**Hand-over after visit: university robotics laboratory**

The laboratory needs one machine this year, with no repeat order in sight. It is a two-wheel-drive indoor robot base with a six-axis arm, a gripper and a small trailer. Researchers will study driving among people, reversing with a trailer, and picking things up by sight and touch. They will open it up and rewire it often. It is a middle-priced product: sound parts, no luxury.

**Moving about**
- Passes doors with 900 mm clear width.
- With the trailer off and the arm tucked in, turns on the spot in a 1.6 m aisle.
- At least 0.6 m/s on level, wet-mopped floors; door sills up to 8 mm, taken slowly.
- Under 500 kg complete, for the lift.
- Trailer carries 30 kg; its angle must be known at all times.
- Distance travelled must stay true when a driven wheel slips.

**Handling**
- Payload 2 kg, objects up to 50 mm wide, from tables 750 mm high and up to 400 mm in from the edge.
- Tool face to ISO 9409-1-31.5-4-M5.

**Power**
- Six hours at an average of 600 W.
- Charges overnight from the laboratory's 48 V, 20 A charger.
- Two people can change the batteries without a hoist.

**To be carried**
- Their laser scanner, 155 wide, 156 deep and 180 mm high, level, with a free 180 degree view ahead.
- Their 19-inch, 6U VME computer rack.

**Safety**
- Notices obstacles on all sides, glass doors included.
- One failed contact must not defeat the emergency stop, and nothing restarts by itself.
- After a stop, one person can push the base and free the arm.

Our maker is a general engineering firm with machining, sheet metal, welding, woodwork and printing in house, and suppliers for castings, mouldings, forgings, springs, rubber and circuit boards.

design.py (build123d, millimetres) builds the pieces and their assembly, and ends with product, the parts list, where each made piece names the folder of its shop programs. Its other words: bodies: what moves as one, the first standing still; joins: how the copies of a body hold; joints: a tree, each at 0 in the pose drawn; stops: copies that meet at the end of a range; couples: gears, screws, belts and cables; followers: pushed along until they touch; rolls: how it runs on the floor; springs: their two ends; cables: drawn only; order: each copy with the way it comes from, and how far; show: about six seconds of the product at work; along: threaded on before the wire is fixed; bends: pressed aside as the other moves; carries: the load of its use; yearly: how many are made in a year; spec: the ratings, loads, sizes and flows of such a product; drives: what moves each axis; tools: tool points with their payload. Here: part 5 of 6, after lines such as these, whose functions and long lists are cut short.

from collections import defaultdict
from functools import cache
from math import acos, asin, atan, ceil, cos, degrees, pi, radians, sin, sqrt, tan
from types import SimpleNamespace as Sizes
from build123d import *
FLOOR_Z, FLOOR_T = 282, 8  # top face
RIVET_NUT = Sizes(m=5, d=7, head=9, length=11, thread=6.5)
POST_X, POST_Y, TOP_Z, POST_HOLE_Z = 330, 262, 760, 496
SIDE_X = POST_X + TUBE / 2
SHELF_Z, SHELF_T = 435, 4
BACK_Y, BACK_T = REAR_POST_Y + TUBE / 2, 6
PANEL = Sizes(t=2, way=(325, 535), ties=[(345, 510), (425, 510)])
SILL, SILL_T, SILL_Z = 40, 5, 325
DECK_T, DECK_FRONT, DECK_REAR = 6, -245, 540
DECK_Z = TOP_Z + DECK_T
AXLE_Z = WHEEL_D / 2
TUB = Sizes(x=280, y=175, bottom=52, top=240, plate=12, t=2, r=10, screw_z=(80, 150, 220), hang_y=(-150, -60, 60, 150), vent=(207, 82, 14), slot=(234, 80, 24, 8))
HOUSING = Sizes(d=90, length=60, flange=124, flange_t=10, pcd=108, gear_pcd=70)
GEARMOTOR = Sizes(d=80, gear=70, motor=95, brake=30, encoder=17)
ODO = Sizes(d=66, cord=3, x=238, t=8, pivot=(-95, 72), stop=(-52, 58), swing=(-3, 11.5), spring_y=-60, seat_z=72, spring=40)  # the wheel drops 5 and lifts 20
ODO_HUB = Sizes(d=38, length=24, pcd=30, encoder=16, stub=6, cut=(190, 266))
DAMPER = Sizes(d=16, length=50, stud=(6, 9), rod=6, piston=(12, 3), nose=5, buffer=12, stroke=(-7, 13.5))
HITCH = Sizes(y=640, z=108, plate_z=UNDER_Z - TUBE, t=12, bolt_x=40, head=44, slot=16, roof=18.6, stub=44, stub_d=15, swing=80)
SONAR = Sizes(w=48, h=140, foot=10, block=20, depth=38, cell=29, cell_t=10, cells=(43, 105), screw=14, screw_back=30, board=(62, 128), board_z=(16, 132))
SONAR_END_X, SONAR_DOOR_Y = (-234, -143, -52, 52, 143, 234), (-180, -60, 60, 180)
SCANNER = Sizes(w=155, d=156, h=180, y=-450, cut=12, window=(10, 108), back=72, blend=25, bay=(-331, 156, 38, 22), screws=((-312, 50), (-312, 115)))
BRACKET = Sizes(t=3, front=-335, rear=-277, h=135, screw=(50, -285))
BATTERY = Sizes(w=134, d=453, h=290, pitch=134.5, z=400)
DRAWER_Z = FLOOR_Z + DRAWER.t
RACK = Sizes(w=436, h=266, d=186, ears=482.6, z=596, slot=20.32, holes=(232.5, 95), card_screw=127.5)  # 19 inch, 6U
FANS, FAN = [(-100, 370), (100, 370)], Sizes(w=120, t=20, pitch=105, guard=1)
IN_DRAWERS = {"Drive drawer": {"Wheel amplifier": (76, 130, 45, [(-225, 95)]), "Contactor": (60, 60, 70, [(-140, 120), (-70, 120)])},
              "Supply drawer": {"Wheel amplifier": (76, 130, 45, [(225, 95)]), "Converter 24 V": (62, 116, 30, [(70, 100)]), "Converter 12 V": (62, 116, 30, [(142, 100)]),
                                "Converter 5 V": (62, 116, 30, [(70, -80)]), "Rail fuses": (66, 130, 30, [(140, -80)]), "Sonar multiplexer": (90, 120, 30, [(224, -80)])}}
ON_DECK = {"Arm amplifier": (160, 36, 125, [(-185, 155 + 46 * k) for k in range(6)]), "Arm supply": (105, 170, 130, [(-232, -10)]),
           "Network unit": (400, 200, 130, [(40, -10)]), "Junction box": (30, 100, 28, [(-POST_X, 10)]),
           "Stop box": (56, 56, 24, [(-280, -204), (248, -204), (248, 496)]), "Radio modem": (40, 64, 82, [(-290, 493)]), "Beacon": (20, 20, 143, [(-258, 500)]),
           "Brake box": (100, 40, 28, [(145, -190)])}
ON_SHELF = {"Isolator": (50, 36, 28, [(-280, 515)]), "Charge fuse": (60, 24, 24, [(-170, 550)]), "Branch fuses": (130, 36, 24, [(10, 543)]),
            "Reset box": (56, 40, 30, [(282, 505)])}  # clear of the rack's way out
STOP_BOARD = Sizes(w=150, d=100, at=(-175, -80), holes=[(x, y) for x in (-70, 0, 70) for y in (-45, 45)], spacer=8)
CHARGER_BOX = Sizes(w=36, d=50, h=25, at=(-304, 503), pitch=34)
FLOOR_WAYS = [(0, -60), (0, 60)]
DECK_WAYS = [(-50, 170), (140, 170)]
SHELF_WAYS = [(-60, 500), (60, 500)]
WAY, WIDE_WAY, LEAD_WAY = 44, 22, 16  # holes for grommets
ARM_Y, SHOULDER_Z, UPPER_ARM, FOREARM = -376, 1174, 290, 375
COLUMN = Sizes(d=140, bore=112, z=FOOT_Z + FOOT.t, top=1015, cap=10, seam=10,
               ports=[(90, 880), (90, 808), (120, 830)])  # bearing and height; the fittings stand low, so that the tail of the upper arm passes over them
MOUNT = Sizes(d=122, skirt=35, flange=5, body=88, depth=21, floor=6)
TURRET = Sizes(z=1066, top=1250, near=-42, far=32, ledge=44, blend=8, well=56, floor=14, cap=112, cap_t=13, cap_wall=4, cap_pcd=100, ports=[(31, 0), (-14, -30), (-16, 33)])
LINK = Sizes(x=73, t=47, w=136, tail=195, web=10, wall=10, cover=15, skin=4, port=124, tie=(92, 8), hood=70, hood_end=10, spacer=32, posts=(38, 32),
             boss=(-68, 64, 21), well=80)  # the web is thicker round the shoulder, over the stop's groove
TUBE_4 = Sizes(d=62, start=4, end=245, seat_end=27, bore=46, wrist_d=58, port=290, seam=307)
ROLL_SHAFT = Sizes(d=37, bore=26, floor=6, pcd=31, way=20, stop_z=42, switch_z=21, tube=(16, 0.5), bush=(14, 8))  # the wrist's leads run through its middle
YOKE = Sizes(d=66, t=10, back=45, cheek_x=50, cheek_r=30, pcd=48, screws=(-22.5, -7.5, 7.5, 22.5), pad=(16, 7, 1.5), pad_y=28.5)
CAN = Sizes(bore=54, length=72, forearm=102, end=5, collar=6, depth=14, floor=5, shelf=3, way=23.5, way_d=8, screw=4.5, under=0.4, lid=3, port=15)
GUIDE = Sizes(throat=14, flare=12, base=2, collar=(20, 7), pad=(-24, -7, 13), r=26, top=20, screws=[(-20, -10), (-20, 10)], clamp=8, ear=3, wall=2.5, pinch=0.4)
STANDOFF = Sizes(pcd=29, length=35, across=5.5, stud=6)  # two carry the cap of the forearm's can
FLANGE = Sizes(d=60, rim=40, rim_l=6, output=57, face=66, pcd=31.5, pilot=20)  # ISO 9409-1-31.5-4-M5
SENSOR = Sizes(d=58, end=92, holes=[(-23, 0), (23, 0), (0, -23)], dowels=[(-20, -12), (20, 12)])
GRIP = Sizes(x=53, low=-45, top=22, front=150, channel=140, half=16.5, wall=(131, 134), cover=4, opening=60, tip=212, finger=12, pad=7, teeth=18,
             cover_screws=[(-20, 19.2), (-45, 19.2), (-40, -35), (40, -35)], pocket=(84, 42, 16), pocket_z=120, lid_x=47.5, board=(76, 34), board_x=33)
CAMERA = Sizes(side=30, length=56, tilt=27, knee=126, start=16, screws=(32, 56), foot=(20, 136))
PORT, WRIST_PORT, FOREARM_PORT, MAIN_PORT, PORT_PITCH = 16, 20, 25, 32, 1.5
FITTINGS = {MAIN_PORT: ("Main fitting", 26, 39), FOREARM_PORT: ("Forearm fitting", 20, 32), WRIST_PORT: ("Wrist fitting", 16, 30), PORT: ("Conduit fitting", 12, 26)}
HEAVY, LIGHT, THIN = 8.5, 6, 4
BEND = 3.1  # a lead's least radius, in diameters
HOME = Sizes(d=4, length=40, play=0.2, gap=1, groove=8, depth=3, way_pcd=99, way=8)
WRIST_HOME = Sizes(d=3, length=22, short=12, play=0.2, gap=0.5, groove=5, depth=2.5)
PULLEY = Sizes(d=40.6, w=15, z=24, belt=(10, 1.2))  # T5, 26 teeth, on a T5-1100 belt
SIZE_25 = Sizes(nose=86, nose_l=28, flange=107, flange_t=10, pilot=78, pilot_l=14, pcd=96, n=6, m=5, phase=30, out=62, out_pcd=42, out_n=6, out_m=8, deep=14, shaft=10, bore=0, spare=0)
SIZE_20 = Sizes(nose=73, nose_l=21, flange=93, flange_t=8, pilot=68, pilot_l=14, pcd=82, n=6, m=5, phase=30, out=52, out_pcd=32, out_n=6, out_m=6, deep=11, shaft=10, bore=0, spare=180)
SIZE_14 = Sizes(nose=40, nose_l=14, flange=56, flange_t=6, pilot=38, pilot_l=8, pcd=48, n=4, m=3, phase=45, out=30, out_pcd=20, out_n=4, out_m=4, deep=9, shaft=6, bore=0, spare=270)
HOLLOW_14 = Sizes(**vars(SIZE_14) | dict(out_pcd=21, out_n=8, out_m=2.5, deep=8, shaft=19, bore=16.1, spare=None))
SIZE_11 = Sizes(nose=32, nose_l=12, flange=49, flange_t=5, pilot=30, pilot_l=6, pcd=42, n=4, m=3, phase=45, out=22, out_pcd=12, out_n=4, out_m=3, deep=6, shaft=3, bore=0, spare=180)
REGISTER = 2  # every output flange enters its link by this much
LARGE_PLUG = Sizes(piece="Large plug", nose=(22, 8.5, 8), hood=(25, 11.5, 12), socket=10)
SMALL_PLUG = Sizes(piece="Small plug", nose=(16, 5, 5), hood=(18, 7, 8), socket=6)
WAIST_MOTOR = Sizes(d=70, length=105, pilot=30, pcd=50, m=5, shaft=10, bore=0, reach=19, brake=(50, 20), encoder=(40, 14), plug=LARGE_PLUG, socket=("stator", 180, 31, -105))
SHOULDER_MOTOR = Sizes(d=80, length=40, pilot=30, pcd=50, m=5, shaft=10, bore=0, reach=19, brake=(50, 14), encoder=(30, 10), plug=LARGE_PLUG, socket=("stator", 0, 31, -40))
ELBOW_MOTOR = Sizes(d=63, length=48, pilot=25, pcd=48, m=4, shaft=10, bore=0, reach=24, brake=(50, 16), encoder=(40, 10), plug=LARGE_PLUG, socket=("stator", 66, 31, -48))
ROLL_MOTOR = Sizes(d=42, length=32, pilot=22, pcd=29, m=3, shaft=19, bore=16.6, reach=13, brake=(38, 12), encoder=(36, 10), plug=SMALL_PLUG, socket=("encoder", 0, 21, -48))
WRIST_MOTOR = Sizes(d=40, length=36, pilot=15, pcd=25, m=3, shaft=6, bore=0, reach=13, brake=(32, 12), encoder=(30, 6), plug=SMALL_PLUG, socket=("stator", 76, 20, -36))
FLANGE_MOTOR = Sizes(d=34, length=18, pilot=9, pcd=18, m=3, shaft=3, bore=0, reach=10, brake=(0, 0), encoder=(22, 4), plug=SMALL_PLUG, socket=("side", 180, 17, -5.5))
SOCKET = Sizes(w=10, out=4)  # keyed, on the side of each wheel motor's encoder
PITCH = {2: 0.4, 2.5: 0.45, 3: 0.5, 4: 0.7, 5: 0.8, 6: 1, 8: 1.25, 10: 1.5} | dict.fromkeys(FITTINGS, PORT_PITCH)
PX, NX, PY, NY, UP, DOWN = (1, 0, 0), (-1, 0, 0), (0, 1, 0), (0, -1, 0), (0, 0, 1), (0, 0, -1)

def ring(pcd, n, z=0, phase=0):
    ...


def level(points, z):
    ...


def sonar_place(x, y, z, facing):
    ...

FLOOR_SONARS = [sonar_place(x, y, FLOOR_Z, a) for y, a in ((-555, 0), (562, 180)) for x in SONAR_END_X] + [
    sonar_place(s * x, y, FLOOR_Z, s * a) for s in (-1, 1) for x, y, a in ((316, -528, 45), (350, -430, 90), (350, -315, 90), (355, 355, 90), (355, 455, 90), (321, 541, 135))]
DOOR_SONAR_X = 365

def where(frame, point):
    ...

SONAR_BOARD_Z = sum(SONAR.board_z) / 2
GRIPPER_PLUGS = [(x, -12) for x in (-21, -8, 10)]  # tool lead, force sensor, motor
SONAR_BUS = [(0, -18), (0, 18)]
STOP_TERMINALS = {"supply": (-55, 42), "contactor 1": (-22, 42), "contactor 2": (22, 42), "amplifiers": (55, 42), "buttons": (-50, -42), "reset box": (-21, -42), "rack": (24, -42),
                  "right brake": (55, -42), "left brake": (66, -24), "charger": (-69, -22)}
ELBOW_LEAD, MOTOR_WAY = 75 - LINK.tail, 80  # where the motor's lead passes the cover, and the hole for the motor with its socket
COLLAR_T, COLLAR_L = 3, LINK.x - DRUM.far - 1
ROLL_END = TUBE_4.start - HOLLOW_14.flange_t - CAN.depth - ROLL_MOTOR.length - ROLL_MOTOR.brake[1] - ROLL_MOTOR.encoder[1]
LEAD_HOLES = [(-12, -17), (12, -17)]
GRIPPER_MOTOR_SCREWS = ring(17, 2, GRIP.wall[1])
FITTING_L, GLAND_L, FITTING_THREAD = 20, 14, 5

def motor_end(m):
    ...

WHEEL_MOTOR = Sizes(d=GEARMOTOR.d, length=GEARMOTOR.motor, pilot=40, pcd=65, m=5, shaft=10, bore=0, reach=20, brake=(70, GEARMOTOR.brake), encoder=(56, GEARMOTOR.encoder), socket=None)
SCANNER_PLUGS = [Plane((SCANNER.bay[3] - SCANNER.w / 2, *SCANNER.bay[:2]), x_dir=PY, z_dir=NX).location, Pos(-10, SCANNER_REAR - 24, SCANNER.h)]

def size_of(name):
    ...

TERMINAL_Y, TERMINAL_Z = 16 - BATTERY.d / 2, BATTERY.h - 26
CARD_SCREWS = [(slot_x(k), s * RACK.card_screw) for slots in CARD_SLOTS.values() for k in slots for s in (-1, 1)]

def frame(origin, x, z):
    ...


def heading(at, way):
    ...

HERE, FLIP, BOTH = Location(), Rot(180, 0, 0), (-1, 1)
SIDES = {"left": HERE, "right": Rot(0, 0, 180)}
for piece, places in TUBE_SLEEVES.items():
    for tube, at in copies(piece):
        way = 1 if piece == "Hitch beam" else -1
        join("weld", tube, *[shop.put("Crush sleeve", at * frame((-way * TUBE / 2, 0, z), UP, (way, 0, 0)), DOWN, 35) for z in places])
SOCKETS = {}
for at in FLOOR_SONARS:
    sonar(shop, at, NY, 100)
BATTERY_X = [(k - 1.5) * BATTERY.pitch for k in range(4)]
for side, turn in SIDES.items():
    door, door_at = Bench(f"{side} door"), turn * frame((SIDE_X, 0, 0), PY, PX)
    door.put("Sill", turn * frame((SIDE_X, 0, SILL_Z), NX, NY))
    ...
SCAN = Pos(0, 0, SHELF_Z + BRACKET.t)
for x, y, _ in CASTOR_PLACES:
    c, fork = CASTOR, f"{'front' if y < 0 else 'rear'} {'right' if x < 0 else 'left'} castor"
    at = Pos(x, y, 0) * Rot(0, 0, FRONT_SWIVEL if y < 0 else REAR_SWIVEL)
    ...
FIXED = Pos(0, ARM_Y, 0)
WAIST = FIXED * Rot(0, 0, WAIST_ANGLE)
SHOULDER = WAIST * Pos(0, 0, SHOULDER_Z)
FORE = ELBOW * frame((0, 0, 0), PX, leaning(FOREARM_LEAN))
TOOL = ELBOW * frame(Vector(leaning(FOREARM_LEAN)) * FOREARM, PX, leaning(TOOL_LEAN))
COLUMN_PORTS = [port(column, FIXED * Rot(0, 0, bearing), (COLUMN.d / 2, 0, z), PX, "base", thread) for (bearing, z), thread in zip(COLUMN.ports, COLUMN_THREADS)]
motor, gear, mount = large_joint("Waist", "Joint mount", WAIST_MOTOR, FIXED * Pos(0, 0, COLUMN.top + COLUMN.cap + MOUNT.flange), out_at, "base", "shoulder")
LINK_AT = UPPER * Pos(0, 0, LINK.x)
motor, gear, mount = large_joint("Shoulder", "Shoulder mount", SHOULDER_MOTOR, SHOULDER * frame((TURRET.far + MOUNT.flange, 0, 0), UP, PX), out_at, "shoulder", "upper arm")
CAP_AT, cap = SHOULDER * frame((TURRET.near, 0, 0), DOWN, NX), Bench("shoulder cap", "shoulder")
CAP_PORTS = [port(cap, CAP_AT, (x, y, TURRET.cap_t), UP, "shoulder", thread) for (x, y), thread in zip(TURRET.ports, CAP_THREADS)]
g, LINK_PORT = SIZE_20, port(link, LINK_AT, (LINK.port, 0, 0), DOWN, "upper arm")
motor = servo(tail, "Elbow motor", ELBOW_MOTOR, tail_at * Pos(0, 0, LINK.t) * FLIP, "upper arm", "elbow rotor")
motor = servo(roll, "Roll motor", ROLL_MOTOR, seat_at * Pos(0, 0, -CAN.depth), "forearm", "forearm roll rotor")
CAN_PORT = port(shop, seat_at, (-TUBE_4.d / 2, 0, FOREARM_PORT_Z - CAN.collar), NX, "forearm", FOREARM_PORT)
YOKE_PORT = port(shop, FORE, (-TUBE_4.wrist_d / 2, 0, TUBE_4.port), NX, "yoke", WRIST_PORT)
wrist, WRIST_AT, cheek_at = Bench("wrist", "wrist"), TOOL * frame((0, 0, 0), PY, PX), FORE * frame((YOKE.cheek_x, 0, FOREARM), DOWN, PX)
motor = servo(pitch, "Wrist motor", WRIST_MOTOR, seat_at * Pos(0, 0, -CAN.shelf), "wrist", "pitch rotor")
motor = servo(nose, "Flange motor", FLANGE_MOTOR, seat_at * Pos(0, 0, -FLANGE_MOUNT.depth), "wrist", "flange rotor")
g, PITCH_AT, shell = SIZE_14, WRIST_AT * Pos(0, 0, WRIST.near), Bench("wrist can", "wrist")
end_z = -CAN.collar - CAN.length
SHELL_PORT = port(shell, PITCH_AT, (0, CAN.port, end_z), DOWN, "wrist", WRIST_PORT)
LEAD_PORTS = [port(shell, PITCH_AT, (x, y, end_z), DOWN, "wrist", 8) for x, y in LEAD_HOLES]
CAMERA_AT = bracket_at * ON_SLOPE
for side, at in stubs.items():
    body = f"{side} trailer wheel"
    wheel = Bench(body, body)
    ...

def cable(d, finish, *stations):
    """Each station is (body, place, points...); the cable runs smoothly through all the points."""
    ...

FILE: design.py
def lead(d, *stations, finish="#77786c rubber", r=0):
    """Each station is (body, place, corners...); straight runs meet in arcs of a good three diameters, or of radius r."""
    points = [(body, where(at, p)) for body, at, *ps in stations for p in ps]
    ways = [(b - a).normalized() for (_, a), (_, b) in zip(points, points[1:])]
    through, r = [(*points[0], ways[0])], r or BEND * d
    for (body, corner), before, after in zip(points[1:], ways, ways[1:]):
        angle = radians(before.get_angle(after))
        inward, start, steps = (after - before * cos(angle)) / max(sin(angle), 1e-9), corner - before * r * tan(angle / 2), ceil(degrees(angle) / 15 - 0.01)
        for a in (angle * k / max(steps, 1) for k in range(steps + 1)):
            through.append((body, start + (before * sin(a) + inward * (1 - cos(a))) * r, before * cos(a) + inward * sin(a)))
    through.append((*points[-1], ways[-1]))
    kept = [here for here, after in zip(through, through[1:]) if (after[1] - here[1]).length > 0.2] + through[-1:]
    return {"d": d, "finish": finish, "through": [[body, [round(v, 3) for v in p], [round(v, 5) for v in way]] for body, p, way in kept]}


def leaves(body, at):
    return body, at, (0, 0, GLAND_L), (0, 0, GLAND_L + 20)


def conduit(d, start, *stations, end):
    """From one fitting smoothly through the points into another; start and end are (body, place)."""
    hose = cable(d, BLACK, (*start, (0, 0, FITTING_L)), *stations, (*end, (0, 0, FITTING_L)))
    hose["through"][0][2], hose["through"][-1][2] = heading(start[1], UP), heading(end[1], DOWN)
    return hose


def harness(d, finish, *corners, body="base", at=HERE):
    """A cable that is tied down along straight runs, with bends of four diameters where there is room."""
    points = [where(at, p) for p in corners]
    legs = [b - a for a, b in zip(points, points[1:])]
    through = [(points[0], legs[0])]
    for k, (corner, before, after) in enumerate(zip(points[1:], legs, legs[1:])):
        r = min(4 * d, before.length * (0.49 if k else 0.98), after.length * (0.49 if k < len(legs) - 2 else 0.98))
        through += [(corner - before.normalized() * r, before), (corner + after.normalized() * r, after)]
    through.append((points[-1], legs[-1]))
    return {"d": d, "finish": finish, "through": [[body, [round(v, 2) for v in p], [round(v, 4) for v in way.normalized()]] for p, way in through]}

def terminal(name, across=0, k=0):
    """A point on the terminal strip of a unit in a drawer; k counts its copies from the right."""
    (x, y), (_, d, h) = [p for units in IN_DRAWERS.values() if name in units for p in units[name][3]][k], size_of(name)
    return x + across, y - d / 2 + 9, DRAWER_Z + h + 8


def fused(k):
    """One of the rail fuses' terminals."""
    return terminal("Rail fuses", 4.5 * k - 27)


def stop_terminal(name):
    x, y = STOP_TERMINALS[name]
    return STOP_BOARD.at[0] + x, STOP_BOARD.at[1] + y, DRAWER_Z + STOP_BOARD.spacer + 1.6


def gripper_plug(k):
    x, y = GRIPPER_PLUGS[k]
    return x, GRIP.low + GRIP.pocket[2] - 4.6, GRIP.pocket_z + y


def rises(point, z):
    return point, (*point[:2], z)


def drops(point, z):
    return rises(point, z)[::-1]


def bridge(d, finish, a, b, z, *via):
    """From one terminal up to the lane at z, along it and down to another."""
    return harness(d, finish, *rises(a, z), *level(via, z), *drops(b, z))


def to_rack(x, lane, z):
    """From a lane under the batteries up the shaft behind them, and into the backplane."""
    return (x, SHAFT_Y, lane), (x, SHAFT_Y, z), (x, BACKPLANE_Y, z)


def to_deck(way, dx, dy, lane, x):
    """From a lane under the batteries up the shaft, over them and through a grommet."""
    gx, gy = DECK_WAYS[way]
    return (x, SHAFT_Y, lane), (x, SHAFT_Y, OVER_BATTERIES), (gx + dx, gy + dy, OVER_BATTERIES)


BLACK, GREY, RED, BROWN = "#1b1b1d rubber", "#77786c rubber", "#b3261e rubber", "#3a2320 rubber"
SHAFT_Y, BACKPLANE_Y, OVER_BATTERIES, ON_SHELF_Z, OVER_LEADS = 252, BACK_Y + BACK_T - RACK.d, 712, SHELF_Z + 14, SHELF_Z + 23
POLE_Y, POLE_Z = TERMINAL_Y, BATTERY.z + TERMINAL_Z
PLUS, MINUS = [(x - 36, POLE_Y, POLE_Z + 22) for x in BATTERY_X], [(x + 36, POLE_Y, POLE_Z + 14) for x in BATTERY_X]
(RIGHT_WAY, WAY_Y), (LEFT_WAY, _) = SHELF_WAYS


def to_shelf(x, lane, *points):
    """From a lane under the rear shelf up through a grommet, and on along the shelf, below the rack."""
    return (x, 420, lane), (x, WAY_Y - 4, lane), (x, WAY_Y - 4, ON_SHELF_Z), *level(points, ON_SHELF_Z)


PANEL_LEAD_X = SIDE_X - 4
ISOLATOR_PLUG = (-PANEL_LEAD_X, 410, 495)


def through_panel(side, x):
    """From the shaft behind the batteries out through a side panel's grommet."""
    y, z = PANEL.way
    return (x, SHAFT_Y, z), (x, y, z), (side * PANEL_LEAD_X, y, z)


def face(name, x=0, y=0):
    """A point on a unit on the rear shelf; x and y run from -1 to 1 across it."""
    w, d, _, [at] = ON_SHELF[name]
    return at[0] + x * w / 2, at[1] + y * d / 2, ON_SHELF_Z


# ---------------------------------------------------------------- conduits and leads outside the arm
CABLES = [
    # The four conduits are 960, 570, 410 and 580 long. With bends of three diameters the ends of their joints' ranges take 845, 470, 315 and 315
    conduit(28, ("base", COLUMN_PORTS[0]), ("base", WAIST, (-2, 186, 897), (-108, 229, 914), (-237, 147, 989)), ("shoulder", WAIST, (-349, 37, 1041), (-339, -29, 1109), (-254, -61, 1150)),
            end=("shoulder", CAP_PORTS[0])),
    conduit(21, ("shoulder", CAP_PORTS[1]), ("shoulder", WAIST, (-199, -10, 1210), (-251, -67, 1272)), ("upper arm", WAIST, (-216, -102, 1381)), ("forearm", WAIST, (-138, -105, 1460)),
            end=("forearm", CAN_PORT)),
    conduit(19, ("shoulder", CAP_PORTS[2]), ("shoulder", WAIST, (-147, -62, 1207)), ("upper arm", WAIST, (-154, -121, 1253), (-95, -145, 1291)), end=("upper arm", LINK_PORT)),
    conduit(21, ("yoke", YOKE_PORT), ("yoke", WAIST, (-147, -301, 1215), (-255, -261, 1194)), ("wrist", WAIST, (-309, -286, 1128), (-303, -330, 1084), (-256, -371, 1070)), end=("wrist", SHELL_PORT)),
    cable(4, BROWN, leaves("wrist", LEAD_PORTS[1]), ("wrist", WAIST, (-172, -335, 1105), (-152, -348, 1000), (-142, -336, 925), (-128, -318, 925), (-100, -280, 1000), (-60, -238, 1100),
                                                              (-14, -226, 1172)), ("yoke", WAIST, (38, -262, 1205), (52, -318, 1214)), ("hand", WAIST, (22, -378, 1217)),
          ("hand", CAMERA_AT, (-CAMERA.start - CAMERA.length - 30, 0, CAMERA.side / 2), (-CAMERA.start - CAMERA.length - 12, 0, CAMERA.side / 2))),
    # the tool lead's loop stands out to the side, with slack for half a turn of the flange each way
    cable(4, BROWN, leaves("wrist", LEAD_PORTS[0]), ("wrist", WAIST, (-176, -350, 1095), (-220, -380, 1061), (-202, -421, 1034)), ("hand", WAIST, (-66, -398, 1040)),
          ("hand", TOOL, (-20, GRIP.low + 8, SENSOR.end - 14), (-20, GRIP.low + 8, SENSOR.end + 8), gripper_plug(0))),
    # the two thick runs from the amplifiers to the column
    lead(24, ("base", HERE, (-284, 50, 868), (-328.5, -25, 837), (-328.5, -151.5, 800), (0, -151.5, COLUMN.ports[1][1])), ("base", COLUMN_PORTS[1], (0, 0, FITTING_L)), finish=BLACK),
    lead(17, ("base", HERE, (-284, 66, 818), (-326, 10, 806), (-329, -55, 804), (-329, -153, 775), (-170, -153, 775)), ("base", COLUMN_PORTS[2], (0, 0, 80), (0, 0, FITTING_L)), finish=BLACK),
]

# ---------------------------------------------------------------- inside the arm, all
SHOULDER_SEAT = SHOULDER * frame((TURRET.far + MOUNT.flange, 0, 0), UP, PX)
WAIST_SEAT, SWITCH_R, SWITCH_LEAD = FIXED * Pos(0, 0, COLUMN.top + COLUMN.cap + MOUNT.flange), SIZE_25.pcd / 2, 2.5
# Diameter, and place across and up in a bundle: the leads of axes 2 to 6, camera and gripper are 21 across, the last four of them 12
MAIN_BUNDLE = [(LIGHT, 0, 2.5)] + [(d, s * x, y) for d, x, y in ((HEAVY, 4.5, -3.5), (LIGHT, 6, 4), (THIN, 2.5, 8)) for s in BOTH]
WRIST_BUNDLE = [(d, s * x, s * y) for d, x, y in ((LIGHT, LIGHT / 2, 0), (THIN, 0, THIN)) for s in BOTH]
U_TURN, CLAMP_Z, CAP_MOUTH = (COLUMN.ports[0][1] - COLUMN.ports[1][1]) / 2, ROLL_END - GUIDE.top, TURRET.cap_t + FITTING_L
BELT_LANE, ELBOW_PLUG_Z = 26.5, LINK.t + ELBOW_MOTOR.length + LARGE_PLUG.socket + LARGE_PLUG.hood[2] / 2


def wire(d, *stations):
    return cable(d, GREY, *stations)


def side_by_side(leads, r, across, *stations):
    """Several leads along one way with bends of radius r; across is square to its first bend."""
    side, runs = Vector(heading(stations[0][1], across)), [[] for _ in leads]
    for body, point, along in lead(0, *stations, r=r)["through"]:
        up = Vector(along).cross(side).normalized()
        side = up.cross(Vector(along))
        for run, (_, x, y) in zip(runs, leads):
            run.append([body, [round(v, 3) for v in Vector(point) + side * x + up * y], along])
    return [{"d": d, "finish": GREY, "through": run} for run, (d, _, _) in zip(runs, leads)]


def plug(name, side=0, run=0):
    """A lead's end in its motor's plug, at the hood's back (side 0) or at one of its ends, with the last corner so far before it."""
    s = SOCKETS[f"{name} motor"]
    length, _, high = s.plug.hood
    inlet, out = (Vector(side * length / 2, 0, high / 2), Vector(side, 0, 0)) if side else (Vector(0, 0, high), Vector(UP))
    return s.body, s.at, *[inlet + out * run] * bool(run), inlet


def cross_over(d, body, at, start, end, *corners):
    """From a fitting in a cap round the corners, and out through another; start and end are the heights of their mouths."""
    return lead(d, (body, at, (*corners[0][:2], start), *corners, (*corners[-1][:2], end)))


SHELL_MOUTH, GLAND_MOUTH = end_z - FITTING_L, end_z - GLAND_L
CABLES += [
    lead(HEAVY, ("base", COLUMN_PORTS[2], (0, 0, FITTING_L), (0, 0, -22)), plug("Waist", run=52)),
    *side_by_side(MAIN_BUNDLE, U_TURN, PX, ("base", FIXED, *[(0, y, COLUMN.ports[k][1]) for y, k in ((COLUMN.d / 2 + FITTING_L, 1), (26, 1), (26, 0), (COLUMN.d / 2 + FITTING_L, 0))])),
    lead(HEAVY, ("shoulder", CAP_AT, (32, 4, CAP_MOUTH), (32, 4, 4.5), (21.5, 33.5, -8.5), (4.5, 37.5, -7.5)), plug("Shoulder", 1, 34)),
    *[cross_over(d, "shoulder", CAP_AT, CAP_MOUTH, CAP_MOUTH, *way) for d, *way in (
        (HEAVY, (39.5, -1, 13), (32.5, 25.5, -25.5), (-17, 32, 2)), (LIGHT, (28, -9, -2), (15.5, -27, -9), (-8.5, -33.5, -1.5)), (LIGHT, (34.5, -9, -1), (17, -37.5, -13.5), (-14, -36.5, -0.5)),
        (LIGHT, (29, -3, -4), (19, -29.5, -17.5), (-13, -29, -5.5)), (THIN, (22, -2.5, -3.5), (5.5, -18.5, 1), (-7.5, -28.5, 2)), (THIN, (23.5, -6.5, 0.5), (12, -24.5, 0), (-13.5, -23.5, -4)))],
    lead(HEAVY, ("upper arm", LINK_AT, (LINK.port, 0, -FITTING_L), (LINK.port, 0, BELT_LANE), (ELBOW_LEAD, 0, BELT_LANE), (ELBOW_LEAD, 0, ELBOW_PLUG_Z)), plug("Elbow", -1)),
    # The wrist's leads twist between the clamp and the wrist tube's fitting, over 380 of length.
    *side_by_side(WRIST_BUNDLE, BEND * LIGHT, PY, ("forearm", FORE, (-TUBE_4.d / 2 - FITTING_L, 0, CLAMP_Z), (0, 0, CLAMP_Z)),
                  ("yoke", FORE, (0, 0, TUBE_4.port), (-TUBE_4.wrist_d / 2 - FITTING_L, 0, TUBE_4.port))),
    lead(LIGHT, ("forearm", FORE, (-TUBE_4.d / 2 - FITTING_L, 0, CLAMP_Z - 1.5 * LIGHT)), plug("Roll", run=21)),
    lead(LIGHT, ("wrist", PITCH_AT, (3, 18.5, SHELL_MOUTH), (3, 18.5, -69)), plug("Wrist", run=5.5)),
    lead(LIGHT, ("wrist", PITCH_AT, (-3.5, 18, SHELL_MOUTH), (-3.5, 18, -73), (-7.5, 20.5, -52.5), (-7, 22.5, -38.5)), plug("Flange", run=16)),
    *[cross_over(THIN, "wrist", PITCH_AT, SHELL_MOUTH, GLAND_MOUTH, corner, (*hole, -63.5)) for corner, hole in zip(((-3, 10.5, -64.5), (1, 9.5, -64.5)), LEAD_HOLES)],
    # home switches: each joins the plug of its own motor, the flange's its socket
    lead(SWITCH_LEAD, ("base", WAIST_SEAT, (SWITCH_R, 0, MOUNT.skirt - HOME.length), (SWITCH_R, 0, -142), (31, -35, -142)), plug("Waist", 1, 22.5)),
    lead(SWITCH_LEAD, ("shoulder", SHOULDER_SEAT, (SWITCH_R, 0, MOUNT.skirt - HOME.length), (SWITCH_R, 0, -20), (37.5, -18, -60.5)), plug("Shoulder", -1, 10.5)),
    lead(SWITCH_LEAD, ("upper arm", LINK_AT, (UPPER_ARM - SIZE_20.pcd / 2, 0, HOME.length - COLLAR_L), (UPPER_ARM - SIZE_20.pcd / 2, 0, BELT_LANE), (LINK.port + 50, 5.6, BELT_LANE),
                       (ELBOW_LEAD, 5.6, BELT_LANE), (ELBOW_LEAD, 5.6, ELBOW_PLUG_Z + 14.5)), plug("Elbow", run=8.5)),
    lead(SWITCH_LEAD, ("forearm", FORE, (-TUBE_4.d / 2, 0, ROLL_SHAFT.switch_z), (-38.75, 0, ROLL_SHAFT.switch_z), (-38.75, 0, -21), (-23.25, 0, -21), (-23.25, 0, -36), (-18, 18, -52), (4, 25, -64)),
         plug("Roll", 1, 8)),
    lead(SWITCH_LEAD, ("wrist", WRIST_AT, (0, -SIZE_14.pcd / 2, YOKE.cheek_x - WRIST_HOME.gap - WRIST_HOME.length)),
         ("wrist", PITCH_AT, (0, -CAN.way, -13), (15.5, -17, -25.5), (22, -4, -36.5)), plug("Wrist", -1, 6)),
    lead(SWITCH_LEAD, ("wrist", TOOL, (-SIZE_11.pcd / 2, 0, FLANGE.output - REGISTER - WRIST_HOME.gap - WRIST_HOME.length), (-SIZE_11.pcd / 2, 0, CAN.way + SMALL_PLUG.hood[1] / 2))),
    wire(2.5, ("hand", TOOL, (-14, -25.4, FLANGE.face + 8), (-18, -33, FLANGE.face + 14), (-18, GRIP.low + 8, SENSOR.end), (-15, GRIP.low + 7, SENSOR.end + 12), gripper_plug(1))),
    wire(2, ("hand", TOOL, gripper_plug(2), (8, GRIP.low + 9, SENSOR.end + 12), (8, GRIP.low + 14, SENSOR.end + 9.5), (8, -22, SENSOR.end + 10), (8, -7.5, SENSOR.end + 11))),
]

CABLES += [harness(9, BLACK, *rises(a, 720), *drops(b, 720)) for a, b in zip(MINUS, PLUS[1:])] + [
    # The two main leads, 16 mm2, are tied up over the batteries, clear of their way out.
    harness(9, BLACK, *rises(PLUS[0], 720), (PLUS[0][0], SHAFT_Y - 14, 720), (PLUS[0][0], SHAFT_Y, 660), (PLUS[0][0], SHAFT_Y, 385), (PLUS[0][0], 310, 385),
            *to_shelf(RIGHT_WAY, 385, (-110, 504), face("Isolator", 1, -0.6))),
    harness(9, BLACK, *rises(MINUS[-1], 720), (MINUS[-1][0], SHAFT_Y - 14, 720), (MINUS[-1][0], SHAFT_Y, 660), (MINUS[-1][0], SHAFT_Y, 385), (MINUS[-1][0], 310, 385),
            *to_shelf(LEFT_WAY + 10, 385, face("Branch fuses", 0.9, -1))),
    harness(9, RED, face("Isolator", 1, 0.6), (-225, 526, ON_SHELF_Z), (-195, 526, SHELF_Z + 5), (-130, 526, SHELF_Z + 5), (-95, 533, ON_SHELF_Z), face("Branch fuses", -1, -0.55)),
    # The charging branch joins the battery's side of the isolator.
    lead(9, ("base", HERE, *level([face("Charge fuse", 0, -1), (face("Charge fuse")[0], face("Isolator", 1, -0.6)[1]), face("Isolator", 1, -0.6)], OVER_LEADS)), finish=RED),
    harness(5, BLACK, face("Charge fuse", 1, 0.2), face("Branch fuses", -1, 0.5)),
    harness(11, BLACK, *rises(terminal("Contactor", 18, 1), 389), (LEFT_WAY - 1, 230, 389), *to_shelf(LEFT_WAY - 1, 389, face("Branch fuses", 0.75, -1))),
    harness(6, BLACK, *rises(terminal("Converter 24 V", -22), 374), *to_shelf(LEFT_WAY - 11, 374, face("Branch fuses", 0.6, -1))),
    harness(6, RED, (-120, BACKPLANE_Y, 500), (-120, SHAFT_Y, 500), (-120, SHAFT_Y, 400), (-120, 300, 400), *to_shelf(RIGHT_WAY + 11, 400, face("Branch fuses", -0.9, -1))),
    lead(9, ("base", HERE, *rises((*CHARGER_BOX.at, TOP_Z - CHARGER_BOX.h + 12), 712), (-304, 560, 690), (-304, 586, 634), (-298, 554, 520), (-292, 550, ON_SHELF_Z), face("Charge fuse", -1)),
         finish=BLACK),  # plus and minus of 4 mm2, and the four pilot cores
    bridge(9, BLACK, terminal("Contactor", -18, 1), terminal("Contactor", 18), 388),
    *[bridge(8, BLACK, terminal("Contactor", across), terminal("Wheel amplifier", -24, k), 388, *via) for k, (across, via) in enumerate(((-18, ()), (8, [(-100, 10), (150, 10)])))],
    harness(9, BLACK, *rises(terminal("Contactor", -6), 389), *to_deck(0, -6, 0, 389, -160), (DECK_WAYS[0][0] - 6, DECK_WAYS[0][1], 810), (-100, 112, 810), (-225, 112, 810), (-225, 75, 810)),
    *[bridge(5, RED, terminal("Converter 24 V", across), terminal(name, -20), 356) for name, across in (("Converter 12 V", -8), ("Converter 5 V", -15))],
    *[bridge(5, RED, terminal(name, 20), fused(k), 362 + 6 * k) for k, name in enumerate(("Converter 5 V", "Converter 24 V", "Converter 12 V"))],
]

MOTOR_TOP, MOTOR_X = AXLE_Z + GEARMOTOR.d / 2, TUB.x - HOUSING.length - GEARMOTOR.gear
BRAKE_X, ENCODER_X = MOTOR_X - GEARMOTOR.motor - GEARMOTOR.brake / 2, MOTOR_X + motor_end(WHEEL_MOTOR) + GEARMOTOR.encoder / 2
(_, FRONT_WAY), (_, REAR_WAY) = FLOOR_WAYS
for k, (s, side) in enumerate(zip(BOTH, ("right", "left"))):
    CABLES += [
        harness(8, BLACK, *rises(terminal("Wheel amplifier", -10, k), 376), (s * 7, REAR_WAY - 8, 376), (s * 7, REAR_WAY - 8, 235), *drops((s * 110, 0, MOTOR_TOP - 0.3), 235)),
        harness(5, GREY, *rises(terminal("Wheel amplifier", 2, k), 366), (s * 13, REAR_WAY + 1, 366), (s * 13, REAR_WAY + 1, 215), *drops((s * ENCODER_X, 0, AXLE_Z + WHEEL_MOTOR.encoder[0] / 2 + SOCKET.out - 1), 215)),
        harness(5, GREY, *rises(terminal("Wheel amplifier", 24, k), 362), *to_rack(s * 190, 362, 520)),
        harness(4, GREY, *rises((s * BRAKE_X, 0, AXLE_Z + WHEEL_MOTOR.brake[0] / 2), 225), (s * 6, FRONT_WAY, 225), (s * 6, FRONT_WAY, 338 + 6 * k), *drops(stop_terminal(f"{side} brake"), 338 + 6 * k)),
        cable(4, GREY, (f"{side} measuring arm", HERE, *[(s * (ODO.x - ODO_HUB.length - ODO_HUB.encoder / 2), y, z) for y, z in ((0, (ODO.d + ODO_HUB.d) / 2), (10, 68))]),
              ("base", HERE, (s * 190, 56, 90), (s * 110, 72, 150), (s * 12, REAR_WAY + 11, 225), (s * 5, REAR_WAY + 11, 270), (s * 5, REAR_WAY + 11, 292), (s * 14, 130, 330), (s * 16, 215, 345), (s * 16, SHAFT_Y, 400),
               (s * 16, SHAFT_Y + 5, 500), (s * 16, BACKPLANE_Y, 540))),
    ]
CABLES.append(harness(5, GREY, (0, HITCH.y - 21, HITCH.plate_z + 34), (0, HITCH.y - 21, 304), *to_rack(0, 304, 480)))

# ---------------------------------------------------------------- stop loop, brake release, fans, network and arm amplifiers
(RIGHT_STOP, LEFT_STOP, REAR_STOP, BRAKE_BOX), AMPLIFIERS = level(ON_DECK["Stop box"][3] + ON_DECK["Brake box"][3], DECK_Z + 4), ON_DECK["Arm amplifier"][3]
CABLES += [
    bridge(4, RED, fused(3), stop_terminal("supply"), 350, (20, -20)),
    harness(5, BLACK, *rises(stop_terminal("buttons"), 350), (-240, -170, 350), (-240, -SHAFT_Y, 350), (-300, -SHAFT_Y, 350), (-300, -SHAFT_Y, 716), *drops(RIGHT_STOP, 716)),
    harness(5, RED, *rises(RIGHT_STOP, 742), (-240, -170, 742), (200, -170, 742), *drops(LEFT_STOP, 742)),
    harness(5, RED, (LEFT_STOP[0] + 17, LEFT_STOP[1] + 28, DECK_Z + 3), (REAR_STOP[0] + 17, REAR_STOP[1] - 28, DECK_Z + 3)),
    *[bridge(4, RED, stop_terminal(f"contactor {k + 1}"), terminal("Contactor", 0, k), 381) for k in range(2)],
    bridge(4, GREY, stop_terminal("amplifiers"), terminal("Wheel amplifier", 13), 358),
    bridge(4, GREY, terminal("Wheel amplifier", 13), terminal("Wheel amplifier", 13, 1), 358, (-170, 20), (200, 20)),
    harness(5, GREY, *rises(stop_terminal("rack"), 372), (-25, -40, 372), *to_rack(-25, 372, 560)),
    harness(5, GREY, *rises(stop_terminal("reset box"), 378), (20, 0, 378), (250, 200, 378), (250, SHAFT_Y, 378), *through_panel(1, 250), (PANEL_LEAD_X, 490, ON_SHELF_Z),
            (PANEL_LEAD_X, face("Reset box")[1], ON_SHELF_Z), face("Reset box", 1)),
    harness(5, BLACK, (-200, BACKPLANE_Y, PANEL.way[1]), (-200, SHAFT_Y, PANEL.way[1]), *through_panel(-1, -250), (-PANEL_LEAD_X, 368, 522), ISOLATOR_PLUG),
    harness(13, BLACK, ISOLATOR_PLUG, (-PANEL_LEAD_X, 480, ON_SHELF_Z), face("Isolator", -1)),
    *[harness(4, BLACK, *rises(fused(4 + k), 372), (x, SHAFT_Y - 60, 372), (x, SHAFT_Y, 372), (x, SHAFT_Y, SHELF_Z + FAN.t / 2), (x, y - FAN.w / 2, SHELF_Z + FAN.t / 2)) for k, (x, y) in enumerate(FANS)],
    harness(5, RED, *rises(fused(6), 378), *to_deck(1, -8, 0, 378, 130), (DECK_WAYS[1][0] - 8, DECK_WAYS[1][1], 800), (DECK_WAYS[1][0] - 8, 90, 800)),
    harness(5, GREY, (150, BACKPLANE_Y, 680), (150, SHAFT_Y - 10, 680), (150, SHAFT_Y - 10, 716), (DECK_WAYS[1][0] + 8, DECK_WAYS[1][1], 716), (DECK_WAYS[1][0] + 8, DECK_WAYS[1][1], 830),
            (DECK_WAYS[1][0] + 8, 90, 830)),
    harness(5, GREY, (60, 90, 790), (60, 150, 790), (100, 300, 770), (60, 475, 770), (-200, 475, 770), (-270, 475, 790)),
    harness(4, BLACK, *rises(fused(7), 383), *to_deck(1, 0, 10, 383, 112), (DECK_WAYS[1][0], DECK_WAYS[1][1] + 10, 785), (DECK_WAYS[1][0], 300, DECK_Z + 3), (100, 500, DECK_Z + 3), (-248, 500, DECK_Z + 3)),
    harness(8, GREY, (-40, BACKPLANE_Y, 660), (-40, SHAFT_Y - 10, 660), (-40, SHAFT_Y - 10, 724), (DECK_WAYS[0][0] + 8, DECK_WAYS[0][1], 724), (DECK_WAYS[0][0] + 8, DECK_WAYS[0][1], 860),
            (AMPLIFIERS[0][0] + 80, AMPLIFIERS[0][1], 860)),
    *[harness(5, GREY, (x + 80, y + 10, z), (x + 104, y + 10, z), (x + 104, y2 - 10, z), (x + 80, y2 - 10, z)) for (x, y), (_, y2) in zip(AMPLIFIERS, AMPLIFIERS[1:]) for z in (800, 850)],
    *[harness(4, RED, *rises(fused(k), lane), (x, SHAFT_Y - 60, lane), *to_deck(0, dx, -10, lane, x), (DECK_WAYS[0][0] + dx, DECK_WAYS[0][1] - 10, z), (-95, 104, z), (-215, 104, z), (-215, 75, z))
      for k, lane, dx, x, z in ((8, 380, -3, -20, 826), (9, 385, 3, -30, 834))],
    lead(5, ("base", HERE, *level([face("Charge fuse", 1, -0.6), (RIGHT_WAY - 12, face("Charge fuse", 1, -0.6)[1]), (RIGHT_WAY - 4, WAY_Y + 10)], OVER_LEADS - 2), (RIGHT_WAY - 4, WAY_Y + 10, 362),
             (-210, 215, 362), (-210, 90, 368), (-210, 0, 368), *drops(stop_terminal("charger"), 368))),
    lead(4, ("base", HERE, *rises(fused(12), 394), (175, SHAFT_Y, 394), (175, SHAFT_Y, 731), (175, -100, 731), *drops((BRAKE_BOX[0] + 3, *BRAKE_BOX[1:]), 731)), finish=RED),
    lead(6, ("base", HERE, *rises((BRAKE_BOX[0] - 3, *BRAKE_BOX[1:]), 733), (-110, 100, 733), *rises((DECK_WAYS[0][0] - 10, DECK_WAYS[0][1] + 9, 733), 845), (-90, 120, 845), (-208, 120, 845), (-208, 75, 845))),
    harness(6, GREY, (-20, BACKPLANE_Y, 640), (-20, SHAFT_Y, 640), (-20, SHAFT_Y, 718), (DECK_WAYS[0][0], DECK_WAYS[0][1] + 10, 718), (DECK_WAYS[0][0], DECK_WAYS[0][1] + 10, 876), (-80, 112, 876),
            (-240, 112, 876), (-240, 75, 876)),
    harness(6, BLACK, (-150, 137, 790), (-150, 120, 790), (-200, 100, 790), (-200, 75, 790)),
    *[cable(7, (BLACK, BROWN, BLACK)[k % 3], ("base", HERE, (x - 96, y - 11, DECK_Z + 42), (x - 108, y - 20, DECK_Z + 40), (x - 106, y - 50, DECK_Z + 14 + 7 * k), (x - 104, 110, DECK_Z + 14 + 9 * k),
                                               (x - 85, 75, DECK_Z + 14 + 9 * k))) for k, (x, y) in enumerate(AMPLIFIERS[1:], 1)],
    cable(7, BLACK, ("base", HERE, (AMPLIFIERS[0][0] - 96, AMPLIFIERS[0][1] - 11, DECK_Z + 42), (-290, 130, DECK_Z + 60), (-284, 100, DECK_Z + 80), (-270, 75, DECK_Z + 84))),
    cable(4, "#a8935f rubber", ("base", HERE, (-279, 212, 870), (-312, 190, 866), (-330, 120, 822), (-328, 50, DECK_Z + 28))),
]

# ---------------------------------------------------------------- scanner and sonars
PLUG_TOPS = [where(SCAN * at, (0, 0, 22)) for at in SCANNER_PLUGS]
CABLES += [
    cable(6, GREY, ("base", HERE, PLUG_TOPS[0], PLUG_TOPS[0] + Vector(-12, 4, 0), (-102, -296, 575), (-128, -264, 536), (-175, -255, 502), (-235, -252, 470), (-250, -250, 400),
                    (-200, -215, 366), (-60, -190, 364), (-20, 0, 364), (-24, 190, 366), (-60, SHAFT_Y, 420), (-60, SHAFT_Y + 5, 520), (-60, BACKPLANE_Y, 560))),
    cable(4, BLACK, ("base", HERE, PLUG_TOPS[1], PLUG_TOPS[1] + Vector(4, 10, 12), (70, -275, 600), (170, -262, 540), (251, -262, 544), (291, -262, 560), (298, -260, 607), (277, -258, 655), (232, -256, 679),
                     (191, -254, 656), (174, -252, 608), (190, -250, 552), (270, -264, 520), (297, -266, 438), (262, -260, 368), (190, -215, 356), (162, -160, 352), fused(10))),
    bridge(5, RED, fused(11), terminal("Sonar multiplexer", -36), 352),
    harness(6, GREY, *rises(terminal("Sonar multiplexer", 36), 384), *to_rack(130, 384, 600)),
]


def sonar_pad(at, k, back=0):
    """Where the bus enters (k = 0) and leaves a sonar's board, from behind."""
    x, y = SONAR_BUS[k]
    return where(at, (x, SONAR.depth + 1.6 + back, SONAR_BOARD_Z + y))


DOOR_SONARS = [[turn * sonar_place(DOOR_SONAR_X, y, SILL_Z, 90) for y in SONAR_DOOR_Y] for turn in SIDES.values()]
QUARTERS = [sorted((at for at in FLOOR_SONARS if at.position.X * s > 0 and at.position.Y * e > 0), key=lambda at: abs(at.position.X / at.position.Y)) for s in BOTH for e in BOTH]
for k, chain in enumerate(QUARTERS + DOOR_SONARS):
    first, lane = sonar_pad(chain[0], 0, 18), 360 + 5 * k
    way = [(first.X / 2, first.Y / 3, lane), (first.X, 0.75 * first.Y, lane)] if k < 4 else [(0.7 * first.X, -20, lane), (0.9 * first.X, 0.8 * first.Y, lane)]
    CABLES.append(harness(4.5, GREY, *rises(terminal("Sonar multiplexer", 10 * k - 25), lane), *way, first, sonar_pad(chain[0], 0)))
    CABLES += [harness(4.5, GREY, sonar_pad(a, 1), sonar_pad(a, 1, 16), sonar_pad(b, 0, 16), sonar_pad(b, 0)) for a, b in zip(chain, chain[1:])]
    CABLES += [harness(1.5, BLACK, (0, SONAR.cell_t, z), (0, SONAR.depth, z), at=at) for at in chain for z in SONAR.cells]


# ================================================================ pieces
STEEL, ALU, SHEET_ALU = "mild steel S235", "aluminium 6061-T6", "aluminium 5052-H32"
CREAM, WHITE, YELLOW, DARK, BLUE = "#dedbbf paint", "#eceee9 paint", "#f3c613 paint", "#1d1d20 paint", "#3b93a8 paint"
ANODISED, ZINC, YELLOW_ZINC, PALE_GREY = "#18181b anodised aluminium", "zinc steel", "#a9854a zinc steel", "#b7b6a8 paint"
MADE = [
    (STEEL, CREAM, ["Floor plate", "Long beam", "Front beam", "Hitch beam", "Post", "Cross rail", "Side rail", "Pillar", "Rear shelf", "Stand tie", "Rear post", "Rear tie", "Rear rail",
                    "Door", "Sill", "Jack lug", "Crush sleeve", "Hitch plate", "Hitch post"]),
    (SHEET_ALU, CREAM, ["Deck"]),
    (STEEL, WHITE, ["Front shelf", "Stand post", "Stand rail"]),
    (STEEL, DARK, ["Bumper half", "Bumper tab", "Wheel guard", "Arm plate", "Castor arm", "Spring seat", "Trailer loop half", "Bearer", "Trailer axle", "Axle bush", "Drawbar", "Drawbar bush", "Drawbar hanger"]),
    (STEEL, PALE_GREY, ["Battery tray", "Battery leg", "Battery runner", "Runner flap", "Gate bar", "Battery strap", "Tub"]),
    (SHEET_ALU, PALE_GREY, ["Battery gate"]),
    (STEEL, YELLOW_ZINC, ["Castor cheek", "Castor head", "Spring block", "Deck saddle"]),
    (STEEL, BLUE, ["Scanner bracket"]),
    ("steel C45", "blackened steel", ["Drive axle", "Hub cap", "Kingpin", "Jaw", "Pinion", "Pitch shaft"]),
    ("alloy steel 42CrMo4", "blackened steel", ["Hitch pin"]),
    ("steel C45", ZINC, ["Castor axle", "Trailer pin", "Measuring axle", "Drawbar eye"]),
    ("free-cutting steel 11SMnPb30", ZINC, ["Axle spacer", "Wheel spacer", "Pivot sleeve", "Set collar", "Axle cap"]),
    ("phosphor bronze", "phosphor bronze", ["Pivot bush"]),
    ("stainless steel 304", "stainless steel", ["Cable tube"]),
    ("spring steel", "blackened steel", ["Measuring spring", "Castor spring"]),
    (ALU, "aluminium", ["Tub side", "Axle housing", "Drive wheel", "Measuring arm", "Spring bracket", "Measuring hub", "Measuring wheel", "Swivel housing", "Lid post", "Arm foot", "Motor plate", "Roll shaft"]),
    (ALU, "#c9c5a4 paint", ["Trailer hub"]),
    (ALU, YELLOW, ["Column", "Shoulder housing", "Shoulder plug", "Upper arm", "Elbow drum", "Yoke ring", "Yoke cheek", "Flange mount"]),

    (ALU, ANODISED, ["Column cap", "Joint mount", "Shoulder mount", "Shoulder cap", "Belt cover", "Elbow collar", "Elbow cap", "Forearm tube", "Wrist tube", "Wrist mount", "Pitch mount", "Forearm can",
                     "Wrist can", "Wrist body", "Tool flange", "Gripper body", "Jaw cover", "Finger"]),
    (SHEET_ALU, ANODISED, ["Board cover", "Camera bracket", "Rating plate", "Can cap"]),
    (SHEET_ALU, "aluminium", ["Lid", "Type plate", "Fan guard", "Drive drawer", "Supply drawer"]),
    (SHEET_ALU, "#c9c8bd paint", ["Side panel", "Rear panel", "Card guard"]),
    (SHEET_ALU, WHITE, ["Name plate"]),
    ("acetal (POM)", "#bdb48f plastic", ["Castor wheel"]),
    ("PA12", "#1a1a1c plastic", ["Sonar housing", "Lead guide", "Lead clamp"]),
    ("PA12", "#2e2625 plastic", ["Motor hood"]),
    ("acrylic", "clear", ["Window"]),
    ("rubber", "#201418 rubber", ["Finger pad", "Hitch pad", "Pitch pad"]),
    ("rubber", "#c9b98a rubber", ["Short buffer", "Long buffer"]),
    ("rubber", "#d6d0c6 rubber", ["Front strip"]),
    ("felt", "#4a4a4c felt", ["Battery pad"]),
    ("plywood", "#f4ecd8 varnish", ["Trailer deck"]),
    ("FR4", "#5d5238 plastic", ["Sonar board"]),
    ("FR4", "green plastic", ["Stop board", "Gripper board"]),
]
PIECES = {name: {"folder": name.lower().replace(" ", "_"), "material": material, "finish": finish} for material, finish, names in MADE for name in names}
BLACK_PLASTIC, BEIGE = "#1b1b1d plastic", "#d8d4b8 plastic"


def tapped(points, way, m, depth):
    return [{"male": False, "d": m, "pitch": PITCH[m], "from": list(p), "to": list(Vector(p) + Vector(way) * depth)} for p in points]


def threaded(m, z0, z1):
    return {"male": True, "d": m, "pitch": PITCH[m], "from": [0, 0, z0], "to": [0, 0, z1]}


def buy(name, *parts):
    """The parts of one bought unit, each as (piece, grams, finish, material[, threads])."""
    for piece, grams, finish, material, *threads in parts:
        PIECES[piece] = {"bought": name, "grams": grams, "finish": finish, "material": material, **({"threads": threads[0]} if threads else {})}


def motor_parts(name, m, grams, threads=True):
    rotor = 0.1 if m is FLANGE_MOTOR else 0.25
    parts = [(f"{name} stator", (1 - rotor - 0.04 - 0.13 * bool(m.brake[1])) * grams, DARK, "steel", *[tapped(ring(m.pcd, 4, 0, 45), DOWN, m.m, 2 * m.m)] * threads), (f"{name} rotor", rotor * grams, "copper", "steel"),
             (f"{name} encoder", 0.04 * grams, *(("aluminium", "aluminium", tapped(ring(STANDOFF.pcd, 2, motor_end(m), 90), UP, 3, STANDOFF.stud)) if m is ROLL_MOTOR else (BLACK_PLASTIC, "PC")))]
    return parts + [(f"{name} brake", 0.13 * grams, ZINC, "steel")] * bool(m.brake[1])


for name, m, grams, words in (("Waist", WAIST_MOTOR, 2000, "150 W, 0.57 N m, with 1 N m spring brake and"), ("Shoulder", SHOULDER_MOTOR, 1500, "200 W, 0.7 N m, flat, with 1 N m spring brake and"),
                              ("Elbow", ELBOW_MOTOR, 1100, "120 W, 0.47 N m, with 1 N m spring brake and"), ("Roll", ROLL_MOTOR, 380, "40 W, 0.11 N m, hollow shaft, with 0.15 N m spring brake and"),
                              ("Wrist", WRIST_MOTOR, 320, "40 W, 0.11 N m, with 0.15 N m spring brake and"), ("Flange", FLANGE_MOTOR, 90, "20 W, 0.052 N m, flat, with")):
    buy(f"brushless DC servomotor 48 V {words} 500-line encoder, 14-way socket", *motor_parts(f"{name} motor", m, grams))
buy("keyed latching plug with hood, 14 ways, 3 mm pitch, 12 A crimp contacts", ("Large plug", 8, BEIGE, "PA6"))
buy("keyed latching plug with hood, 14 ways, 2 mm pitch, 3 A crimp contacts", ("Small plug", 2, BEIGE, "PA6"))
# Each drive's rating is its motor's torque times its ratio, less a quarter or more for the reducer's losses.
for name, g, grams, words in (("Waist", SIZE_25, 1500, "25, 120:1"), ("Shoulder", SIZE_25, 1500, "25, 160:1"), ("Elbow", SIZE_20, 1100, "20, 120:1, with input shaft"),
                              ("Roll", HOLLOW_14, 280, "14, 100:1, hollow shaft"), ("Pitch", SIZE_14, 280, "14, 100:1"), ("Flange", SIZE_11, 130, "11, 100:1")):
    buy(f"strain wave reducer size {words}, sealed, with crossed-roller output bearing", (f"{name} reducer case", 0.67 * grams, "steel", "steel"), (f"{name} wave generator", 0.09 * grams, "steel", "steel"),
        (f"{name} reducer output", 0.24 * grams, "steel", "steel", tapped(ring(g.out_pcd, g.out_n), DOWN, g.out_m, g.deep)))
buy("DC servomotor 48 V 300 W with planetary reducer 60:1, keyed hollow output 25, 2 N m spring brake and 500-line encoder", *motor_parts("Wheel motor", WHEEL_MOTOR, 3600, False),
    ("Wheel reducer", 1700, "steel", "steel", tapped(ring(HOUSING.gear_pcd, 4), DOWN, 6, 12)), ("Wheel reducer output", 900, "steel", "steel"))
buy("DC motor 24 V 6 W, 0.009 N m, 22 mm, with planetary gearhead 231:1 and encoder", ("Gripper motor", 115, "steel", "steel", tapped(level(GRIPPER_MOTOR_SCREWS, 0), DOWN, 2, 5)), ("Gripper motor shaft", 5, "steel", "steel"))
buy("incremental optical kit encoder 5 V, 2500 lines, 38 mm, without bearings, plastic push-on hub for a 6 mm shaft", ("Measuring encoder", 25, BLACK_PLASTIC, "PC"), ("Code wheel", 2, BLACK_PLASTIC, "PC"))
buy("absolute optical encoder 24 V, 13 bit, through hollow shaft with clamp ring on top and spring tether", ("Hitch encoder", 220, BLACK_PLASTIC, "aluminium"), ("Hitch encoder hub", 30, "steel", "steel"))
buy("timing pulley T5, 26 teeth, flanged, flatted bore 10, tapped M4", ("Pulley", 55, "aluminium", "aluminium", tapped([(PULLEY.d / 2, 0, PULLEY.w / 2)], NX, 4, PULLEY.d / 2 - 4.5)))
buy("timing belt T5-1100, 10 wide", ("Elbow belt", 26, "#c9b98a rubber", "rubber"))
buy("polyurethane tread 270 x 60, cast on a 236 rim", ("Drive tyre", 1000, "#3f5232 rubber", "rubber"))
buy("solid rubber tyre 280 x 45, vulcanised on a 176 rim", ("Trailer tyre", 1900, "#232322 rubber", "rubber"))
buy("parallel key 8x7x40, DIN 6885 A", ("Key", 17, "steel", "steel"))
buy("hydraulic damper 16 x 50, stroke 20, 5 N s/mm, self-extending, M6 stud, with polyurethane buffer",
    ("Damper case", 50, "blackened steel", "steel", [threaded(DAMPER.stud[0], 0, DAMPER.stud[1])]), ("Damper plunger", 14, "steel", "steel"), ("Damper buffer", 3, "#c9b98a rubber", "rubber"))
buy("ribbed plug for square tube 30 x 2.5", ("Tube plug", 6, BLACK_PLASTIC, "HDPE"))
buy("ribbed plug for round tube 34 x 3", ("Drawbar plug", 6, BLACK_PLASTIC, "HDPE"))
for hole, t in ((WAY, SHELF_T), (WAY, DECK_T), (WAY, FLOOR_T), (LEAD_WAY, PANEL.t), (LEAD_WAY, DECK_T), (WIDE_WAY, LINK.skin), (WIDE_WAY, DECK_T)):
    buy(f"rubber grommet for a {hole} hole in a wall of {t}", (f"Grommet {hole}x{t}", round(hole * (t + 4) / 60), BLACK, "rubber"))
buy("cable tie mount with M4 insert", ("Tie mount", 3, BEIGE, "PA6", tapped([(0, 0, 0)], UP, 4, 7.5)))
buy("clevis pin ISO 2341 B 12 x 55", ("Clevis pin", 58, ZINC, "steel"))
buy("R-clip DIN 11024, 3 mm wire", ("R-clip", 8, ZINC, "spring steel"))
for d, length, grams in ((6, 32, 4), (8, 36, 8)):
    buy(f"slotted spring pin ISO 8752 {d} x {length}", (f"Spring pin {d}x{length}", grams, "blackened steel", "spring steel"))
buy("countersunk blind rivet nut M5", ("Rivet nut", 1.7, ZINC, "steel", tapped([(0, 0, RIVET_NUT.thread - RIVET_NUT.length)], DOWN, RIVET_NUT.m, RIVET_NUT.thread)))
buy("O-ring 58 x 3, NBR 70", ("Measuring tread", 2, BLACK, "rubber"))
for thread, (piece, _, d) in FITTINGS.items():
    buy(f"swivel conduit fitting M{thread}x{PORT_PITCH} with strain relief", (piece, round(d * d / 56), BLACK_PLASTIC, "PA6", [threaded(thread, 0, -FITTING_THREAD)]))
buy("cable gland M8, nickel-plated brass", ("Lead gland", 9, "nickel", "brass", [threaded(8, 0, -FITTING_THREAD)]))
buy("hexagon standoff M3 x 35, male and female", ("Standoff", 7, "nickel", "brass", [threaded(3, 0, -STANDOFF.stud), *tapped([(0, 0, STANDOFF.length)], DOWN, 3, 8)]))
buy("plastic sleeve bush 14 x 16 x 8", ("Lead bush", 0.6, BEIGE, "PA6"))
for length, d, grams in ((3, 6, 0.1), (8, 6, 0.2), (32, 10, 5)):
    buy(f"round spacer {d} x {length}", (f"Spacer {length}", grams, "aluminium", "aluminium"))
for piece, size, reach, grams in (("Home switch", "4 x 40", 1.5, 3), ("Wrist switch", "3 x 22", 1, 1), ("Roll switch", "3 x 12", 1, 0.5)):
    buy(f"inductive proximity switch 24 V, {size} smooth barrel, {reach} mm on all metals", (piece, grams, "steel", "steel"))
buy("deep groove ball bearing 6808-2RS, 40 x 52 x 7", ("Bearing 6808 inner ring", 10, "steel", "steel"), ("Bearing 6808 outer ring", 23, "steel", "steel"))
buy("electrostatic sonar transducer 50 kHz, 29 mm", ("Transducer", 5, "#2a2826 plastic", "steel"))
buy("laser scanner 24 V 20 W, 180 degrees", ("Scanner", 3900, BLUE, "aluminium", [t for s in BOTH for t in tapped([(s * SCANNER.w / 2, y, z - BRACKET.t) for y, z in SCANNER.screws], (-s, 0, 0), 6, 12)]),
    ("Scanner window", 500, "#0c0c0e plastic", "PC"), ("Scanner lamps", 20, "#59606a plastic", "PC"), ("Scanner plug", 40, "#c4c0a4 plastic", "PC"))
buy("six-axis force sensor 130 N, 10 N m", ("Force sensor", 200, "#3a3330 paint", "aluminium", tapped(level(SENSOR.holes, SENSOR.end), DOWN, 4, 8)))
buy("CCD camera 12 V 2 W with lens", ("Camera", 90, DARK, "aluminium", tapped([(-x, 0, 0) for x in CAMERA.screws], UP, 3, 6)))
buy("lead-acid battery 12 V 100 Ah, front terminals", ("Battery", 32500, "#3a3436 plastic", "PP", tapped([(-36, TERMINAL_Y, TERMINAL_Z)], DOWN, 8, 14)),
    ("Terminal cap", 10, "#a3323a plastic", "PVC"))
buy("terminal fuse 58 V 80 A with insulating cover, for an M8 pole", ("Main fuse", 60, "#a3323a plastic", "PA6"))
buy("VME subrack 19 inch 6U with backplane and 48 V supply", ("Card rack", 7500, "aluminium", "aluminium", tapped(level(CARD_SCREWS, 0), DOWN, 2.5, 8)))
buy("VME processor card, 32 bit, 25 MHz, 16 MB, Ethernet", ("Processor card", 550, "aluminium", "FR4"))
buy("VME interface card: encoder counters, analogue and digital I/O, frame grabber", ("Interface card", 450, "aluminium", "FR4"))
buy("fan 120 x 20, 24 V 3 W", ("Fan", 130, BLACK_PLASTIC, "PBT-GF30"))
buy("charging socket 48 V 20 A in a box, touch-safe, with two NC pilot contacts that the plug opens", ("Charging socket", 90, BEIGE, "ABS"))
for piece, words, grams, finish in (("Wheel amplifier", "servo amplifier 48 V, 12 A, 25 A peak, with ready contact", 600, DARK), ("Converter 24 V", "DC converter 48 V to 24 V, 8 A", 450, "aluminium"),
                                    ("Converter 12 V", "DC converter 48 V to 12 V, 8 A", 450, "aluminium"), ("Converter 5 V", "DC converter 48 V to 5 V, 12 A", 450, "aluminium"),
                                    ("Contactor", "contactor 48 V 80 A with mirror contact, coil 24 V 4 W", 500, BLACK_PLASTIC),
                                    ("Rail fuses", "fuse box with minus bar, three rails, eleven fuses of 1 to 7.5 A", 250, BLACK_PLASTIC),
                                    ("Reset box", "box with two push buttons 24 V 3 A, changeover and NO", 120, BEIGE),
                                    ("Brake box", "box with five guarded push buttons 24 V 3 A, NO, hold to release", 160, BEIGE),
                                    ("Charge fuse", "fuse box 58 V with one fuse of 25 A and through terminals", 70, BLACK_PLASTIC),
                                    ("Branch fuses", "fuse box 58 V with minus bar, fuses of 50, 15 and 10 A", 220, BLACK_PLASTIC),
                                    ("Sonar multiplexer", "sonar multiplexer 5 V, 32 channels on six fused buses, shielded", 400, "aluminium"), ("Arm amplifier", "servo amplifier 48 V, 6 A, 12 A peak", 750, "#26292b paint"),
                                    ("Network unit", "terminal server and Ethernet hub 12 V 25 W", 4500, "#cfcbb4 plastic"), ("Junction box", "junction box with terminal strip", 120, BEIGE)):
    buy(words, (piece, grams, finish, "aluminium"))
